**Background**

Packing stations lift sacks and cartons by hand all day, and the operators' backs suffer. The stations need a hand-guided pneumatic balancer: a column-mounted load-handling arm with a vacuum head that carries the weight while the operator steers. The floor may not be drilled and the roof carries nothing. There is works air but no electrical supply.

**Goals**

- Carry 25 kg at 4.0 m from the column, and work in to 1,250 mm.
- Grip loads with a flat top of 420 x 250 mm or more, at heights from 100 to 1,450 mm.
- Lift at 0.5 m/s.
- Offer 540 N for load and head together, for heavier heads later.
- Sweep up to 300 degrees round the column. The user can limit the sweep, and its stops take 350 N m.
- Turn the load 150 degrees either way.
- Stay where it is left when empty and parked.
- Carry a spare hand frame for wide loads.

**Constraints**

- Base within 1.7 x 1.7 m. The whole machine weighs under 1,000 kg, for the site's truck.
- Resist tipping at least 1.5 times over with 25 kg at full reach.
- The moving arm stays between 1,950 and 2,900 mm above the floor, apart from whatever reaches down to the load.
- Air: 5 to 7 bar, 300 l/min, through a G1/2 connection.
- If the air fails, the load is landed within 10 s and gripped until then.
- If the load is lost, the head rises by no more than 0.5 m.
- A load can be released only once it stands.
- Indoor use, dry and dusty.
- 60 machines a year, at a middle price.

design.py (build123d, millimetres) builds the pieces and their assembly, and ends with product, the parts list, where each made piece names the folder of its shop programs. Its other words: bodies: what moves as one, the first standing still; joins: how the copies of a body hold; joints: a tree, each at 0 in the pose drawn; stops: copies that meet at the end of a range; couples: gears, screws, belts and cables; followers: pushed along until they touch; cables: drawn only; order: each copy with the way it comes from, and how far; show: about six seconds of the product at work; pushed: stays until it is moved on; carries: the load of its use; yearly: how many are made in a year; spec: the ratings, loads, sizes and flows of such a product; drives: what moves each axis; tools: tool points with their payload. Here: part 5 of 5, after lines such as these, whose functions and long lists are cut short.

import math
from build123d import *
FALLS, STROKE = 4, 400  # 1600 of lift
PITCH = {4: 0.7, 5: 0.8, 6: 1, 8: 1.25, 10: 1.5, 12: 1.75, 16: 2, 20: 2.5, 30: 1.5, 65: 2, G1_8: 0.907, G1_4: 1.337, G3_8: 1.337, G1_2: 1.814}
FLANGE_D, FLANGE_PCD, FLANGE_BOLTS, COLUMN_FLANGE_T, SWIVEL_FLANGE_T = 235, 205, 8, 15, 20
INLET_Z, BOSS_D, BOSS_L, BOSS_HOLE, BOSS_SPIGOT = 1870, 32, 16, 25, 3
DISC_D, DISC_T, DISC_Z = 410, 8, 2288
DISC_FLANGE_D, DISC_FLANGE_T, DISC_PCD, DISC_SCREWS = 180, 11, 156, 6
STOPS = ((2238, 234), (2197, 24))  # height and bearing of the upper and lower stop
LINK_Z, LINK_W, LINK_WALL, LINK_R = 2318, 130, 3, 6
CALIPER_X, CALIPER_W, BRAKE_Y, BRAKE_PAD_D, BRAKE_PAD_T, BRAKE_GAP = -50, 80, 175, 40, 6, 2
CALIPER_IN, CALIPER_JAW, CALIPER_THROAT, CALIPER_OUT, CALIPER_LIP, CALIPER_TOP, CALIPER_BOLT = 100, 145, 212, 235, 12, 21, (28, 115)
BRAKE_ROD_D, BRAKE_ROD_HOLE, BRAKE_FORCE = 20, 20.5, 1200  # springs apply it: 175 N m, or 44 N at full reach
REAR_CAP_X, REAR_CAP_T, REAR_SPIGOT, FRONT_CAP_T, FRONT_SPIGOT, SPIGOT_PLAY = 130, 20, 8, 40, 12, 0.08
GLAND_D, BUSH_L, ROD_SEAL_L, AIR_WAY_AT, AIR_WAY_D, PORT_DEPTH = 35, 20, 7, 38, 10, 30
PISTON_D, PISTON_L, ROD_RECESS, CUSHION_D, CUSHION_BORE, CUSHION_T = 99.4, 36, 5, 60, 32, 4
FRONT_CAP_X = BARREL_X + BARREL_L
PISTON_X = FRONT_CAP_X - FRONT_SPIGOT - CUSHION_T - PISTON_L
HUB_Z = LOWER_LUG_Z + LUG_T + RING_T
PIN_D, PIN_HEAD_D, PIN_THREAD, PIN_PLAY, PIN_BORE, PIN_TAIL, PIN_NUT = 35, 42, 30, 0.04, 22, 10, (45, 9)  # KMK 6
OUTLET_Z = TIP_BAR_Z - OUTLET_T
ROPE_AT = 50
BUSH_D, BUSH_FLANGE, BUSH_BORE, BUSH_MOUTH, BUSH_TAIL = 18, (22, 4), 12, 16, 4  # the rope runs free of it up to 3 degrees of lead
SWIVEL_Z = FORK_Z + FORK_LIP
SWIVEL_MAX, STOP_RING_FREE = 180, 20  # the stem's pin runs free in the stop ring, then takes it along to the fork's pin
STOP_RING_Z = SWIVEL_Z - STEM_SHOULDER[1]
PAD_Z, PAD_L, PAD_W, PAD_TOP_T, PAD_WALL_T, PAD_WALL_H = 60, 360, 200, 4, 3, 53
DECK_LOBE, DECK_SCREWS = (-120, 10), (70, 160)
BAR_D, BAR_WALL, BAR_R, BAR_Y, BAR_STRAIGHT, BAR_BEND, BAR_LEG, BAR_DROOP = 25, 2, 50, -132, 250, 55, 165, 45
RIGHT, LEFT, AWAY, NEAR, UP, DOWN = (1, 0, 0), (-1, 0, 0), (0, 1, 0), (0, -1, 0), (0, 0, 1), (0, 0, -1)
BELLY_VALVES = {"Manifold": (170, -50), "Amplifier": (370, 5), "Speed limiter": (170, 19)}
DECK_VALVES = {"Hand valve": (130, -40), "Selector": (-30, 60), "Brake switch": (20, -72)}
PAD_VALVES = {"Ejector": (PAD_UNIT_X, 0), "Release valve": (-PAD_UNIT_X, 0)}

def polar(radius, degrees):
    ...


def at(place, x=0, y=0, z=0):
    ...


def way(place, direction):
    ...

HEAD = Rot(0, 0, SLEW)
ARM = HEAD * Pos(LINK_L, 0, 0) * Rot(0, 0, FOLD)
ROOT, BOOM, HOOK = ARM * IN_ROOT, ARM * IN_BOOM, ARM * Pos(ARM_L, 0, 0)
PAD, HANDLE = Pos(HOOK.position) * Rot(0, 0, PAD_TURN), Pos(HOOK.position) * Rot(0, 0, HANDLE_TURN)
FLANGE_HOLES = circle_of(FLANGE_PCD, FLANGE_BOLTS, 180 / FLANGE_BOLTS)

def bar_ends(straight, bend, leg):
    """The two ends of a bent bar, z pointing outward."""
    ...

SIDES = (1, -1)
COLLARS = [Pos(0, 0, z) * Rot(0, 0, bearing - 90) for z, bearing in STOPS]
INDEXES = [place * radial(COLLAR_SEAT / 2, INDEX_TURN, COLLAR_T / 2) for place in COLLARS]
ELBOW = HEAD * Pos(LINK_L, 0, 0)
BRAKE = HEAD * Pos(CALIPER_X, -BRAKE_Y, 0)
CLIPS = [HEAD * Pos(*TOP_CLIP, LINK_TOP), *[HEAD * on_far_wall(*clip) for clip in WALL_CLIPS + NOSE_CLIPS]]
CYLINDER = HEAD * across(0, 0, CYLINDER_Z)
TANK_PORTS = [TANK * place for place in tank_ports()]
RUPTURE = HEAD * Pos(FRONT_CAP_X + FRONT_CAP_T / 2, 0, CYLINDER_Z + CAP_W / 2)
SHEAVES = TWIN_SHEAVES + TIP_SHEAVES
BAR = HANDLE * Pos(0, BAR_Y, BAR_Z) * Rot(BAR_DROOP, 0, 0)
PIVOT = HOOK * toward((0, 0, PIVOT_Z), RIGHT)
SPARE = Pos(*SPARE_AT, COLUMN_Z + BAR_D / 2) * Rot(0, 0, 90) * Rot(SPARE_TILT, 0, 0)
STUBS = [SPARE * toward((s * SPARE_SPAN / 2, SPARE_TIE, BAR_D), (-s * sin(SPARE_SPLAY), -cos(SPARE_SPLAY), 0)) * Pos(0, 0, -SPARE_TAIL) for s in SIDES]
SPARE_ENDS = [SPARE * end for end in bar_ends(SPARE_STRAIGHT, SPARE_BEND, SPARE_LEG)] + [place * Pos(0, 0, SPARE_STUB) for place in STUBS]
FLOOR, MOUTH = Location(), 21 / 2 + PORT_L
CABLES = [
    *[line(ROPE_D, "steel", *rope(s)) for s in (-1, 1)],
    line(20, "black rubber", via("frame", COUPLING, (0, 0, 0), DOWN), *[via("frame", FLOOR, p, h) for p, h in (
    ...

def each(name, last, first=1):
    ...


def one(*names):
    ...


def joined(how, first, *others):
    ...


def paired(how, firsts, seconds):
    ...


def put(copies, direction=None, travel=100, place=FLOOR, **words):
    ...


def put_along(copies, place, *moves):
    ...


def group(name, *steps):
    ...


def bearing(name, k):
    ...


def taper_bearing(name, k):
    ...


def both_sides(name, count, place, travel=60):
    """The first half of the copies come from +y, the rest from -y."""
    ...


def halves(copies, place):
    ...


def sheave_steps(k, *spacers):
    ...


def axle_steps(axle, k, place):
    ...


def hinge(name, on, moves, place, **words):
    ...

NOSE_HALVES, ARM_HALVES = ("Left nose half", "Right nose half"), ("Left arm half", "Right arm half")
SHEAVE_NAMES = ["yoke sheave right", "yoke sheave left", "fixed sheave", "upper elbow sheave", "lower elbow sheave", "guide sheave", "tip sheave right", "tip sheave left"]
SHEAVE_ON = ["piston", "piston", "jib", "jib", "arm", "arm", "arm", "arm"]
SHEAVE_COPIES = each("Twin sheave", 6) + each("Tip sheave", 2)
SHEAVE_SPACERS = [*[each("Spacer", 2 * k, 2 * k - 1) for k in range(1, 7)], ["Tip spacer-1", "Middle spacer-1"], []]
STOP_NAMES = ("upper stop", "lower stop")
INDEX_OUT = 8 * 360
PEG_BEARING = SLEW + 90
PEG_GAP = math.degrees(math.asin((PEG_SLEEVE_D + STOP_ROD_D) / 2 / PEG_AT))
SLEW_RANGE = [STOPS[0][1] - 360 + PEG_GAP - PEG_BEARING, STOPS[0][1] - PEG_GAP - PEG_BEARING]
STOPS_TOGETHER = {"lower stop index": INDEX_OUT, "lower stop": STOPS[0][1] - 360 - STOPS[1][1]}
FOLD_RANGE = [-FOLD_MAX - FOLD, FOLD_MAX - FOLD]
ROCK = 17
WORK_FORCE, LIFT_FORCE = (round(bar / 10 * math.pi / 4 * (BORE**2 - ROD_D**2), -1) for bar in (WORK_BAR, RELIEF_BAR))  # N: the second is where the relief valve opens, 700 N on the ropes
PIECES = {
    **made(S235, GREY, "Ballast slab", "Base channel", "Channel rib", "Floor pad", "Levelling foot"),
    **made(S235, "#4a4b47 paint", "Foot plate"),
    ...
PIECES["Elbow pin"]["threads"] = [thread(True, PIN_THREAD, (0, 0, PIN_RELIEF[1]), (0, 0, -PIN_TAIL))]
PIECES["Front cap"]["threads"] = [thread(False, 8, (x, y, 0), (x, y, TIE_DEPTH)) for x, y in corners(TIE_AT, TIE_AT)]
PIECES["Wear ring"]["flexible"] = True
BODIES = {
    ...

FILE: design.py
    "piston": [*one("Piston", "Wear ring", "Piston seal", "Piston screw seal", "Piston rod", "Yoke", "Yoke guide", "Yoke axle", "Axle washer", "Axle screw"),
               *[c for name in ("Cushion", "Rod screw", "Guide washer", "Guide screw", "Sheave bearing inner") for c in each(name, 2)], *each("Spacer", 4)],
    "arm": [
        *one("Elbow hub", "Elbow bearing cup", "Hub clip", "Sheave guard", *ARM_HALVES, "Bulkhead", "Boom", "Tip frame", "Tip cover", "Belly cover", "Valve plate", *BELLY_VALVES,
             "Outlet plate", "Middle spacer", "Tip axle", "Tip keeper", "Supply union", "Supply union nut"),
        *[c for name in ("Knuckle cheek", "Tip bar", "Rope bush", "Bush clip", "Tip spacer") for c in each(name, 2)], *each("Pilot union", 3), *each("Pilot union nut", 3),
        *[c for name in ("Guard screw", "Tip screw", "Plate nut", "Plate screw", "Outlet screw") for c in each(name, 4)], *each("Belly nut", 6), *each("Belly screw", 6), *each("Valve screw", 6),
        *each("Elbow axle", 3, 2), *each("Sheave bearing inner", 8, 5), *each("Spacer", 12, 9), *each("Axle washer", 7, 5), *each("Axle screw", 7, 5)],
    **{name: [copy, f"Sheave bearing outer-{k + 1}", f"Circlip-{k + 1}"] for k, (name, copy) in enumerate(zip(SHEAVE_NAMES, SHEAVE_COPIES))},
    "rocker": [
        *one("Rocker", "Rocker lug"), "Supply union-2", "Supply union nut-2", *each("Pilot union", 6, 4), *each("Pilot union nut", 6, 4),
        *[c for name in ("Eye bolt", "Eye nut", "Eye lock nut", "Thimble") for c in each(name, 2)], *each("Rope grip", 4)],
    "fork": [*one("Swivel fork", "Fork clip", "Fork pin", "Rocker pin", "Pin clip"), *each("Swivel bearing outer", 2)],
    "stop ring": one("Stop ring"),
    "gripper": [
        *one("Stem", "Stem pin", "Stem washer", "Stem nut", "Tool flange", "Pad bridge", "Pad top", "Pad wall", "Pad rim", "Pad grid", "Skirt", "Vent cock", "Cock nut",
             "Deck", "Deck collar", "Counterweight", "Handlebar", "Control box", *PAD_VALVES, *DECK_VALVES),
        *[c for name in ("Swivel bearing inner", "Port O-ring", "Pad rib", "Deck screw", "Weight screw", "Box screw", "Box nut", "Regulator", "Panel nut", "Grip", "Bar saddle", "Bar clamp") for c in each(name, 2)],
        *[c for name in ("Tool screw", "Tool nut", "Pad screw", "Pad screw seal", "Saddle screw", "Clamp screw") for c in each(name, 4)], *each("Control screw", 6)],
}

JOINS = [  # welds are MAG in steel and TIG in aluminium; screws without a lock nut take medium thread locker, and pipe threads take sealant
    *joined("weld", "Ballast slab-1", *each("Base channel", 2)), *joined("weld", "Base channel-1", *each("Channel rib", 3)), *joined("weld", "Base channel-2", *each("Channel rib", 6, 4)),
    *paired("weld", 2 * each("Floor pad", 2), each("Levelling foot", 4)), *paired("rests", each("Levelling screw", 4), each("Levelling foot", 4)),
    *joined("weld", "Column-1", "Foot plate-1", "Column flange-1", "Inlet boss-1", *each("Gusset", 4)), *joined("weld", "Foot plate-1", *each("Gusset", 4)),
    *joined("weld", "Swivel housing-1", "Swivel flange-1", "Disc flange-1"), *joined("press", "Swivel housing-1", *each("Main bearing cup", 2), "Lip seal-1"), ["Column plug-1", "Column-1", "press"],
    *joined("weld", "Head plate-1", *each("Head cheek", 2)), ["Hose sleeve-1", "Head cheek-2", "press"], ["Peg sleeve-1", "Stop peg-1", "press"], ["Sight plug-1", "Link tube-1", "press"],
    ["Brake pad-1", "Caliper-1", "glue"], ["Brake pad-2", "Brake ram-1", "glue"],
    *joined("weld", "Link tube-1", *each("Link cheek", 2), *one(*NOSE_HALVES, "Receiver shelf", "Filter pad")), *joined("weld", *one(*NOSE_HALVES)),
    *joined("weld", "Link keeper-1", *one(*NOSE_HALVES)), *paired("weld", 4 * one(*NOSE_HALVES), each("Hatch nut", 4) + each("Buffer nut", 2) + each("Link spacer", 2)),
    *joined("weld", "Nose end-1", *one(*NOSE_HALVES, "Upper lug", "Lower lug"), *each("Sheave cheek", 2)), *joined("weld", "Upper lug-1", *each("Sheave cheek", 2)),
    *[join for plate in one("Upper lug", "Lower lug", "Nose end") for join in joined("weld", plate, *each("Fork rib", 2))], ["Elbow ring-1", "Lower lug-1", "press"],
    ["Rod bush-1", "Front cap-1", "press"], *joined("glue", "Piston-1", *each("Cushion", 2)),
    *paired("press", SHEAVE_COPIES, each("Sheave bearing outer", 8)),
    *joined("weld", "Elbow hub-1", *each("Knuckle cheek", 2)), ["Elbow hub-1", "Elbow bearing cup-1", "press"],
    *paired("weld", one(*ARM_HALVES), each("Knuckle cheek", 2)), *joined("weld", *one(*ARM_HALVES)), *joined("weld", "Bulkhead-1", *one(*ARM_HALVES, "Boom")),
    *joined("weld", "Boom-1", "Tip frame-1", "Tip keeper-1", *each("Tip bar", 2)),
    *joined("press", "Belly cover-1", *each("Belly nut", 6)), *joined("press", "Valve plate-1", *each("Plate nut", 4)), *joined("press", "Control box-1", *each("Box nut", 2)),
    *joined("press", "Outlet plate-1", *each("Rope bush", 2)), *paired("linked", each("Thimble", 2), each("Eye bolt", 2)),
    ["Fork pin-1", "Swivel fork-1", "press"], ["Stem pin-1", "Stem-1", "press"], *joined("press", "Pad bridge-1", *each("Tool nut", 4)),
    ["Rocker lug-1", "Rocker-1", "weld"], ["Stem-1", "Tool flange-1", "weld"], *joined("weld", "Pad top-1", "Pad bridge-1", "Pad wall-1", *each("Pad rib", 2)),
    *joined("weld", "Pad grid-1", *each("Pad rib", 2)), ["Pad rim-1", "Pad wall-1", "weld"], ["Skirt-1", "Pad rim-1", "glue"],
    ["Deck collar-1", "Deck-1", "weld"], *joined("clamp", "Handlebar-1", *each("Bar clamp", 2), *each("Bar saddle", 2)), *joined("press", "Handlebar-1", *each("Grip", 2)),
    *joined("weld", "Spare bar-1", *each("Spare stub", 2)), *joined("weld", "Spare tie-1", *each("Spare stub", 2)),
    *joined("press", "Spare bar-1", *each("Long grip", 2)), *paired("press", each("Spare stub", 2), each("Long grip", 4, 3)), *paired("press", each("Spare stub", 2), each("Tube plug", 2)),
]

JOINTS = [
    *[hinge(name, "frame", name, Pos(0, 0, z), range=[PEG_BEARING + PEG_GAP - bearing - 360 * (bearing < PEG_BEARING), PEG_BEARING - PEG_GAP - bearing + 360 * (bearing > PEG_BEARING)],
            holds_by=[f"Index screw-{k}", "Swivel housing-1"], after={f"{name} index": INDEX_OUT}) for k, (name, (z, bearing)) in enumerate(zip(STOP_NAMES, STOPS), 1)],
    *[{"name": f"{name} index", "type": "screw", "on": name, "moves": f"{name} index", "at": at(place), "axis": way(place, UP), "pitch": PITCH[12], "range": [0, INDEX_OUT], "comes_out": True}
      for name, place in zip(STOP_NAMES, INDEXES)],
    {"name": "spare frame", "type": "slide", "on": "frame", "moves": "spare frame", "at": at(SPARE), "axis": UP, "range": [0, 100], "loose": True},
    hinge("slew", "frame", "jib", Pos(0, 0, DISC_Z), range=SLEW_RANGE, after=STOPS_TOGETHER),  # 196 degrees as the stops are set, 346 with both together; with the rods out it turns without end
    {"name": "caliper", "type": "slide", "on": "jib", "moves": "caliper", "at": at(HEAD, CALIPER_X, -CALIPER_BOLT[1], LINK_Z), "axis": UP, "range": [0, BRAKE_GAP],
     "holds_by": "load"},  # the ram lifts it until both pads grip, and it drops back
    {"name": "brake", "type": "slide", "on": "caliper", "moves": "brake", "at": at(BRAKE, 0, 0, LINK_Z), "axis": DOWN, "range": [0, 2 * BRAKE_GAP], "after": {"caliper": BRAKE_GAP}},
    hinge("elbow", "jib", "arm", ELBOW * Pos(0, 0, HUB_Z), range=FOLD_RANGE, holds_by=["Friction washer-1", "Elbow hub-1"]),
    {"name": "piston", "type": "slide", "on": "jib", "moves": "piston", "at": at(CYLINDER, 0, 0, PISTON_X), "axis": way(HEAD, LEFT), "range": [0, STROKE]},
    {"name": "lift", "type": "cord", "on": "arm", "moves": "rocker", "at": at(HOOK, 0, -ROPE_AT, OUTLET_Z - BUSH_FLANGE[1]), "axis": DOWN, "range": [-FALLS * STROKE, 0]},  # it hangs plumb; set down on slack ropes it can stand aside
    hinge("rock", "rocker", "fork", PIVOT, range=[-ROCK, ROCK], holds_by="load"),
    hinge("swivel", "fork", "gripper", HOOK * Pos(0, 0, SWIVEL_Z), range=[-SWIVEL_MAX, SWIVEL_MAX]),
    hinge("stop ring", "fork", "stop ring", HOOK * Pos(0, 0, STOP_RING_Z), range=[STOP_RING_FREE - SWIVEL_MAX, SWIVEL_MAX - STOP_RING_FREE]),
    *[hinge(name, on, name, place) for name, on, place in zip(SHEAVE_NAMES, SHEAVE_ON, SHEAVES)],
]

ORDER = [
    *[group(f"pad {k}", put(f"Floor pad-{k}"), put([f"Levelling foot-{k}", f"Levelling foot-{k + 2}"], UP)) for k in (1, 2)],
    group("base", put("Ballast slab-1"), put(each("Base channel", 2), DOWN, 150), put(each("Channel rib", 3), RIGHT), put(each("Channel rib", 6, 4), LEFT),
          put(each("Levelling screw", 4), UP, 200), put(each("Levelling nut", 4), DOWN, 150)),
    group("column", put("Foot plate-1"), put("Column-1", UP), *[put(f"Gusset-{k + 1}", (*polar(1, 45 + 90 * k), 1), 300) for k in range(4)], put("Column flange-1", UP), put("Inlet boss-1", LEFT), put("Air inlet-1", LEFT),
          put("Column plug-1", AWAY, 30)),
    group("rotary union", put(one("Rotary union", "Union sleeve"))),
    group("swivel", put("Swivel housing-1"), put("Swivel flange-1", DOWN), put("Disc flange-1", UP), put("Grease nipple-1", AWAY),
          put(taper_bearing("Main bearing", 2), UP), put("Lip seal-1", UP), put("Spindle-1", UP, 250), put(taper_bearing("Main bearing", 1), DOWN), put("Lock nut-1", DOWN),
          put("@rotary union", DOWN), put("Spindle fitting-1", UP)),
    group("head", put("Head plate-1"), *both_sides("Head cheek", 2, HEAD, 200), put("Stop peg-1", DOWN, 150), put("Peg bolt-1", UP), put("Peg sleeve-1", DOWN)),
    group("brake cylinder", put(["Brake cylinder-1", "Brake ram-1"])),
    group("caliper", put("Caliper-1"), put("Brake pad-1", AWAY, 150, HEAD), put("@brake cylinder", UP), put(each("Brake screw", 4), UP), put("Brake pad-2", AWAY, 150, HEAD)),
    *[group(name, *sheave_steps(k, *spacers)) for k, (name, spacers) in enumerate(zip(SHEAVE_NAMES, SHEAVE_SPACERS), 1)],
    group("tip sheaves", put("@tip sheave right"), put("@tip sheave left", AWAY, 100, ARM), put("Tip spacer-2", AWAY, 100, ARM)),
    group("piston", put("Piston rod-1"), put("Piston-1", LEFT, 60, HEAD), put("Piston screw seal-1", LEFT, 40, HEAD), put("Rod screw-1", LEFT, 80, HEAD), put("Cushion-1", LEFT, 40, HEAD), put("Cushion-2", RIGHT, 520, HEAD),
          put("Wear ring-1", in_place="opened"), put("Piston seal-1", in_place="opened")),
    group("cylinder", put("Front cap-1"), put("Cap O-ring-1", in_place="opened"), put("Rod seal-1", RIGHT, 60, HEAD), put("Rod bush-1", RIGHT, 60, HEAD), put("@piston", LEFT, 550, HEAD),
          put("Cylinder barrel-1", LEFT, 550, HEAD), put(each("Tie rod", 4), LEFT, 550, HEAD), put("Rear cap-1", LEFT, 80, HEAD), put(each("Tie nut", 4), LEFT, 60, HEAD),
          put("Overspeed valve-1", LEFT, 60, HEAD), put("Vent silencer-1", LEFT, 60, HEAD),
          put("Yoke guide-1", RIGHT, 60, HEAD), put("Yoke-1", RIGHT, 100, HEAD), put("Rod screw-2", RIGHT, 120, HEAD),
          *[put_along(each(name, 2), HEAD, (-28, 0, 0), (0, 0, 150)) for name in ("Guide washer", "Guide screw")],
          put("@yoke sheave right", RIGHT, 100, HEAD), put("@yoke sheave left", RIGHT, 100, HEAD), *axle_steps("Yoke axle-1", 1, HEAD)),
    group("receiver", put("Receiver-1"), *[put(copy, UP, 60, place) for copy, place in zip(one("Receiver elbow", "Non-return valve", "Drain valve", "Safety valve"), TANK_PORTS)]),
    *[group(name, put(f"{name}-1"), put([f"Hatch nut-{k}", f"Hatch nut-{k + 2}"], DOWN, 20), put([f"Buffer nut-{k}", f"Link spacer-{k}"], side, 80, HEAD)) for k, name, side in zip((1, 2), NOSE_HALVES, (NEAR, AWAY))],
    group("elbow fork", put("Nose end-1"), put(one("Upper lug", "Lower lug"), RIGHT, 60, HEAD), *both_sides("Fork rib", 2, HEAD), put(each("Sheave cheek", 2), UP), put("Elbow ring-1", UP, 25)),
    group("link", put("Link tube-1"), *both_sides("Link cheek", 2, HEAD), put(one("Receiver shelf", "Filter pad"), NEAR, 200, HEAD), *halves([f"@{name}" for name in NOSE_HALVES], HEAD),
          put("Link keeper-1", RIGHT, 300, HEAD), put("@elbow fork", RIGHT, 60, HEAD), put("Hose grommet-1", DOWN, 30),
          put("@fixed sheave", UP, 150), *axle_steps("Link axle-1", 2, HEAD), put("@cylinder", LEFT, 1350, HEAD), put(each("Cylinder screw", 4), DOWN), put("Hose grommet-2", NEAR, 40, HEAD),
          put("Rupture valve-1", UP), put("Blocking valve-1", UP), *[put(f"{name}-1", AWAY, 80, HEAD) for name in ("Relief valve", "Lowering valve", "Interlock valve")], put("Brake relay-1", UP), put(each("Relay screw", 2), UP),
          *axle_steps("Anchor pin-1", 3, HEAD), put(each("Ferrule", 2), UP, 200), put("Sight plug-1", UP, 30), *both_sides("Elbow buffer", 2, HEAD),
          *[put(f"{name}-{k}", UP, 50, place) for k, place in enumerate(CLIPS, 1) for name in ("Tube clip", "Clip screw")]),
    group("valves", put("Valve plate-1"), put(each("Plate nut", 2), NEAR, 40, BOOM), put(each("Plate nut", 4, 3), AWAY, 40, BOOM), put(one(*BELLY_VALVES), DOWN, 100, BOOM), put(each("Valve screw", 6), UP, 80, BOOM)),
    group("belly", put("Belly cover-1"), put(each("Belly nut", 3), NEAR, 40, BOOM), put(each("Belly nut", 6, 4), AWAY, 40, BOOM)),
    group("outlet", put("Outlet plate-1"), put(each("Rope bush", 2), DOWN, 50), put(each("Bush clip", 2), in_place="opened"),
          put(["Supply union-1", *each("Pilot union", 3)], DOWN, 50), put(["Supply union nut-1", *each("Pilot union nut", 3)], UP, 50)),
    group("knuckle", put("Elbow hub-1"), put(each("Knuckle cheek", 2), RIGHT, 100, ARM)),  # bored as one
    group("arm", put("@knuckle"), *halves(one(*ARM_HALVES), ARM),
          put("Bulkhead-1", RIGHT, 60, BOOM), put("Boom-1", RIGHT, 60, BOOM), put("Tip keeper-1", DOWN, 200), put("Tip frame-1", RIGHT, 60, BOOM), put(each("Tip bar", 2), DOWN),
          put(taper_bearing("Elbow bearing", 1), UP), put("Hub clip-1", in_place="opened"), put("Friction washer-1", UP),
          put("@guide sheave", DOWN, 200, ROOT), *axle_steps("Elbow axle-3", 6, ARM),
          put_along("@tip sheaves", ARM, (-120, 0, 0), (0, 0, -200)), *axle_steps("Tip axle-1", 7, ARM),
          put("@valves", DOWN, 200, BOOM), *both_sides("Plate screw", 4, BOOM), put("@outlet", DOWN), put(each("Outlet screw", 4), DOWN)),
    group("rocker", put("Rocker-1"), put("Rocker lug-1", DOWN), put(["Supply union-2", *each("Pilot union", 6, 4)], UP, 50), put(["Supply union nut-2", *each("Pilot union nut", 6, 4)], DOWN, 50),
          put(each("Eye nut", 2), UP, 50), put(each("Eye bolt", 2), UP, 50), put(each("Eye lock nut", 2), DOWN, 50), put(each("Thimble", 2), in_place="opened")),
    group("fork", put("Swivel fork-1"), put(bearing("Swivel bearing", 2), DOWN), put(bearing("Swivel bearing", 1), DOWN), put("Fork clip-1", in_place="opened"), put("Fork pin-1", DOWN, 30)),
    group("bridge", put("Pad bridge-1"), put_along(each("Tool nut", 2), PAD, (0, 0, -10), (200, 0, 0)), put_along(each("Tool nut", 4, 3), PAD, (0, 0, -10), (-200, 0, 0))),
    group("pad", put("Pad top-1"), put("Pad wall-1", DOWN), put("Pad rim-1", DOWN), put(each("Pad rib", 2), DOWN), put("Pad grid-1", DOWN), put("@bridge", UP),
          put("Vent cock-1", NEAR, 60, PAD), put_along("Cock nut-1", PAD, (0, 22, 0), (0, 0, -100)), put("Skirt-1", DOWN)),
    group("controls", put("Control box-1"), put_along(each("Box nut", 2), HANDLE, (0, 0, 10), (0, 100, 0)), put(each("Regulator", 2), RIGHT, 150, HANDLE), put(each("Panel nut", 2), LEFT, 100, HANDLE)),
    group("handlebar", put("Handlebar-1"), *[put(f"Grip-{k + 1}", UP, 160, BAR * end) for k, end in enumerate(bar_ends(BAR_STRAIGHT, BAR_BEND, BAR_LEG))]),
    group("deck", put("Deck-1"), put("Deck collar-1", UP), put("Counterweight-1", DOWN), put(each("Weight screw", 2), UP), put("@controls", UP, 150), put(each("Box screw", 2), DOWN),
          put(one(*DECK_VALVES), UP), put(each("Control screw", 6), DOWN), put(each("Bar saddle", 2), UP), put(each("Saddle screw", 4), DOWN),
          put("@handlebar", UP, 200), put(each("Bar clamp", 2), UP), put(each("Clamp screw", 4), UP)),
    group("gripper", put("Tool flange-1"), put("Stem-1", UP), put("@pad", DOWN), put(each("Tool screw", 4), UP),
          put(each("Port O-ring", 2), UP), put(one(*PAD_VALVES), UP), put(each("Pad screw seal", 4), DOWN, 150), put(each("Pad screw", 4), DOWN, 150),
          put("@deck", UP, 300), *[put(f"Deck screw-{k}", (*polar(1, a), 0), 250, HANDLE) for k, a in enumerate(DECK_SCREWS, 1)],
          put("Stem pin-1", RIGHT, 30, HOOK), put("Stop ring-1", UP), put("@fork", UP), put("Stem washer-1", UP), put("Stem nut-1", UP),
          put("@rocker", UP), put("Rocker pin-1", RIGHT, 80, HOOK), put("Pin clip-1", LEFT, 30, PIVOT)),
    group("spare frame", put("Spare tie-1"), put("Spare stub-1", RIGHT, 60, SPARE), put("Spare stub-2", LEFT, 60, SPARE), put("Spare bar-1", DOWN, 60, SPARE),
          *[put(f"Long grip-{k}", UP, 230, end) for k, end in enumerate(SPARE_ENDS, 1)], *[put(f"Tube plug-{k}", DOWN, 30, end) for k, end in enumerate(STUBS, 1)]),
    put(["@pad 1", "@pad 2"]), put("@base", UP, 200), put("@column", UP), put(each("Foot screw", 8), UP),
    put("@swivel", UP), put(each("Flange bolt", FLANGE_BOLTS), UP, 200), *[put_along(f"Flange nut-{k}", FLOOR, (0, 0, -40), (x, y, 0)) for k, (x, y) in enumerate(FLANGE_HOLES, 1)],
    put("Brake disc-1", UP), put(each("Disc screw", DISC_SCREWS), UP),
    *[step for k, place in enumerate(COLLARS) for step in (
        put(f"Stop collar-{2 * k + 1}", AWAY, 250, place), put(f"Stop collar-{2 * k + 2}", NEAR, 250, place), put(f"Collar screw-{2 * k + 1}", AWAY, 100, place),
        put(f"Collar screw-{2 * k + 2}", NEAR, 100, place), put(f"Stop rod-{k + 1}", AWAY, 200, place), put(f"Stop screw-{k + 1}", RIGHT, 100, place), put(f"Index screw-{k + 1}", UP, 60, INDEXES[k]))],
    put("@head", UP, 150), put(each("Spindle screw", 8), UP, 250), put("@caliper", NEAR, 150, HEAD), put(each("Caliper screw", 2), UP, 250),
    put("@link", UP, 300), put(each("Cheek shim", 2), UP, 250), *both_sides("Ear washer", 2, HEAD), *both_sides("Ear bolt", 2, HEAD), put("Ear nut-1", NEAR, 40, HEAD), put("Ear nut-2", AWAY, 40, HEAD),
    *both_sides("Link washer", 4, HEAD), *both_sides("Link bolt", 4, HEAD), put("Hose sleeve-1", NEAR, 40, HEAD), put("Head back-1", LEFT, 60, HEAD), put(each("Back screw", 4), LEFT, 60, HEAD),
    put("@receiver", UP, 200), put(each("Receiver screw", 4), DOWN),
    put(one("Service unit", "Filter bowl"), NEAR, 150, HEAD), put(each("Filter screw", 2), NEAR, 150, HEAD),
    put("@arm", RIGHT, 300, ARM), put("Elbow pin-1", UP, 200), put_along("Pin nut-1", ARM, (0, 0, -PIN_TAIL), (-150, 0, 0)),
    *[put(each(name, 2), UP, 150) for name in ("Drag pin", "Drag spring", "Drag screw", "Drag nut")],
    put("@upper elbow sheave", UP), *axle_steps("Elbow axle-1", 4, HEAD), put("@lower elbow sheave", DOWN), *axle_steps("Elbow axle-2", 5, ARM),
    put("@gripper", DOWN, 50), put(each("Rope grip", 4), RIGHT, 60, HOOK), put("Sheave guard-1", DOWN), *both_sides("Guard screw", 4, ARM), put("Sheave hood-1", UP), put(each("Hood screw", 4), UP),
    put("Hatch-1", UP), put(each("Hatch screw", 4), UP),
    put("@belly", DOWN, 200, BOOM), *both_sides("Belly screw", 6, BOOM), put("Tip cover-1", RIGHT, 60, BOOM), put(each("Tip screw", 4), RIGHT, 60, BOOM),
    put("@spare frame", UP), put("Supply coupling-1", UP),
]

product = {
    "name": "Pneumatic twin-rope balancer, 25 kg",
    "yearly": 60,
    "pieces": PIECES,
    "bodies": BODIES,
    "joins": JOINS,
    "joints": JOINTS,
    "stops": [
        *[{"joint": "slew", "at": end, "between": ["Peg sleeve-1", "Stop rod-1"]} for end in SLEW_RANGE],
        *[{"joint": "elbow", "at": end, "between": [f"Elbow buffer-{k}", half]} for k, half, end in zip((1, 2), one(*ARM_HALVES), FOLD_RANGE[::-1])],
        {"joint": "piston", "at": 0, "between": ["Cushion-2", "Front cap-1"]}, {"joint": "piston", "at": STROKE, "between": ["Cushion-1", "Rear cap-1"]},
        {"joint": "brake", "at": 0, "between": ["Brake ram-1", "Brake cylinder-1"]}, {"joint": "brake", "at": 2 * BRAKE_GAP, "between": ["Brake pad-2", "Brake disc-1"]},
        {"joint": "caliper", "at": 0, "between": ["Caliper-1", "Head plate-1"]}, {"joint": "caliper", "at": BRAKE_GAP, "between": ["Brake pad-1", "Brake disc-1"]},
        *[{"joint": "rock", "at": s * ROCK, "between": ["Swivel fork-1", "Rocker-1"]} for s in SIDES],
        *[{"joint": "swivel", "at": s * SWIVEL_MAX, "between": ["Stop ring-1", "Fork pin-1"]} for s in SIDES],
        *[{"joint": "stop ring", "at": s * (SWIVEL_MAX - STOP_RING_FREE), "between": ["Stop ring-1", "Fork pin-1"]} for s in SIDES],
        *[{"joint": f"{name} index", "at": 0, "between": [f"Index screw-{k}", "Swivel housing-1"]} for k, name in enumerate(STOP_NAMES, 1)],
    ],
    "followers": [{"joint": "stop ring", "between": ["Stop ring-1", "Stem pin-1"], "pushed": True}],
    "couples": [{"follows": "lift", "drive": "piston", "ratio": -FALLS, "cable": True}],
    "drives": [
        {"joint": "piston", "by": ["Cylinder barrel-1", "Piston-1"], "rated": WORK_FORCE, "peak": LIFT_FORCE, "speed": 125, "brake": True},  # the blocking valve is its brake
        {"joint": "brake", "by": ["Brake cylinder-1", "Brake ram-1"], "rated": BRAKE_FORCE, "peak": BRAKE_FORCE, "speed": 50},  # its springs apply it, and air lifts it off
    ],
    "tools": [{"on": "Skirt-1", "at": at(PAD, 0, 0, PAD_Z), "payload_kg": 25}],
    "carries": [{"on": ["Pad top-1"], "newtons": 245}],
    "cables": CABLES,
    "order": ORDER,
    "show": [
        {"move": {"piston": 210}, "seconds": 1.4},
        {"move": {"slew": -70, "elbow": 85, "swivel": 90}, "seconds": 2},
        {"move": {"piston": 90}, "seconds": 1},
        {"move": {"piston": 210}, "seconds": 0.8},
        {"move": {"slew": 0, "elbow": 0, "swivel": 0}, "seconds": 1.6},
        {"move": {"piston": 0}, "seconds": 1.2},
    ],
    "spec": {
        "grams": 880000,
        "mates": [["Inlet boss-1", "G1/2"]],
        "work": [{"drive": "piston", "by": "fluid", "out": "lift", "travel": FALLS * STROKE, "newtons": 540, "rated": LIFT_FORCE}],
        "loads": [{"joint": "slew", "newton_metres": 350}, {"in": "Receiver-1", "bar": 8}, {"in": "Cylinder barrel-1", "bar": 7}],
        "flows": [{"of": "air", "bar": 7, "in": at(TANK_PORTS[1], z=-BOSS_L), "out": at(TANK_PORTS[0], z=-BOSS_L), "bore": 8},
                  {"of": "air", "bar": 7, "in": at(RUPTURE, 0, 0, -12), "out": at(CYLINDER, 0, AIR_WAY_AT, FRONT_CAP_X - FRONT_SPIGOT - CUSHION_T / 2), "bore": 3}],
    },
}
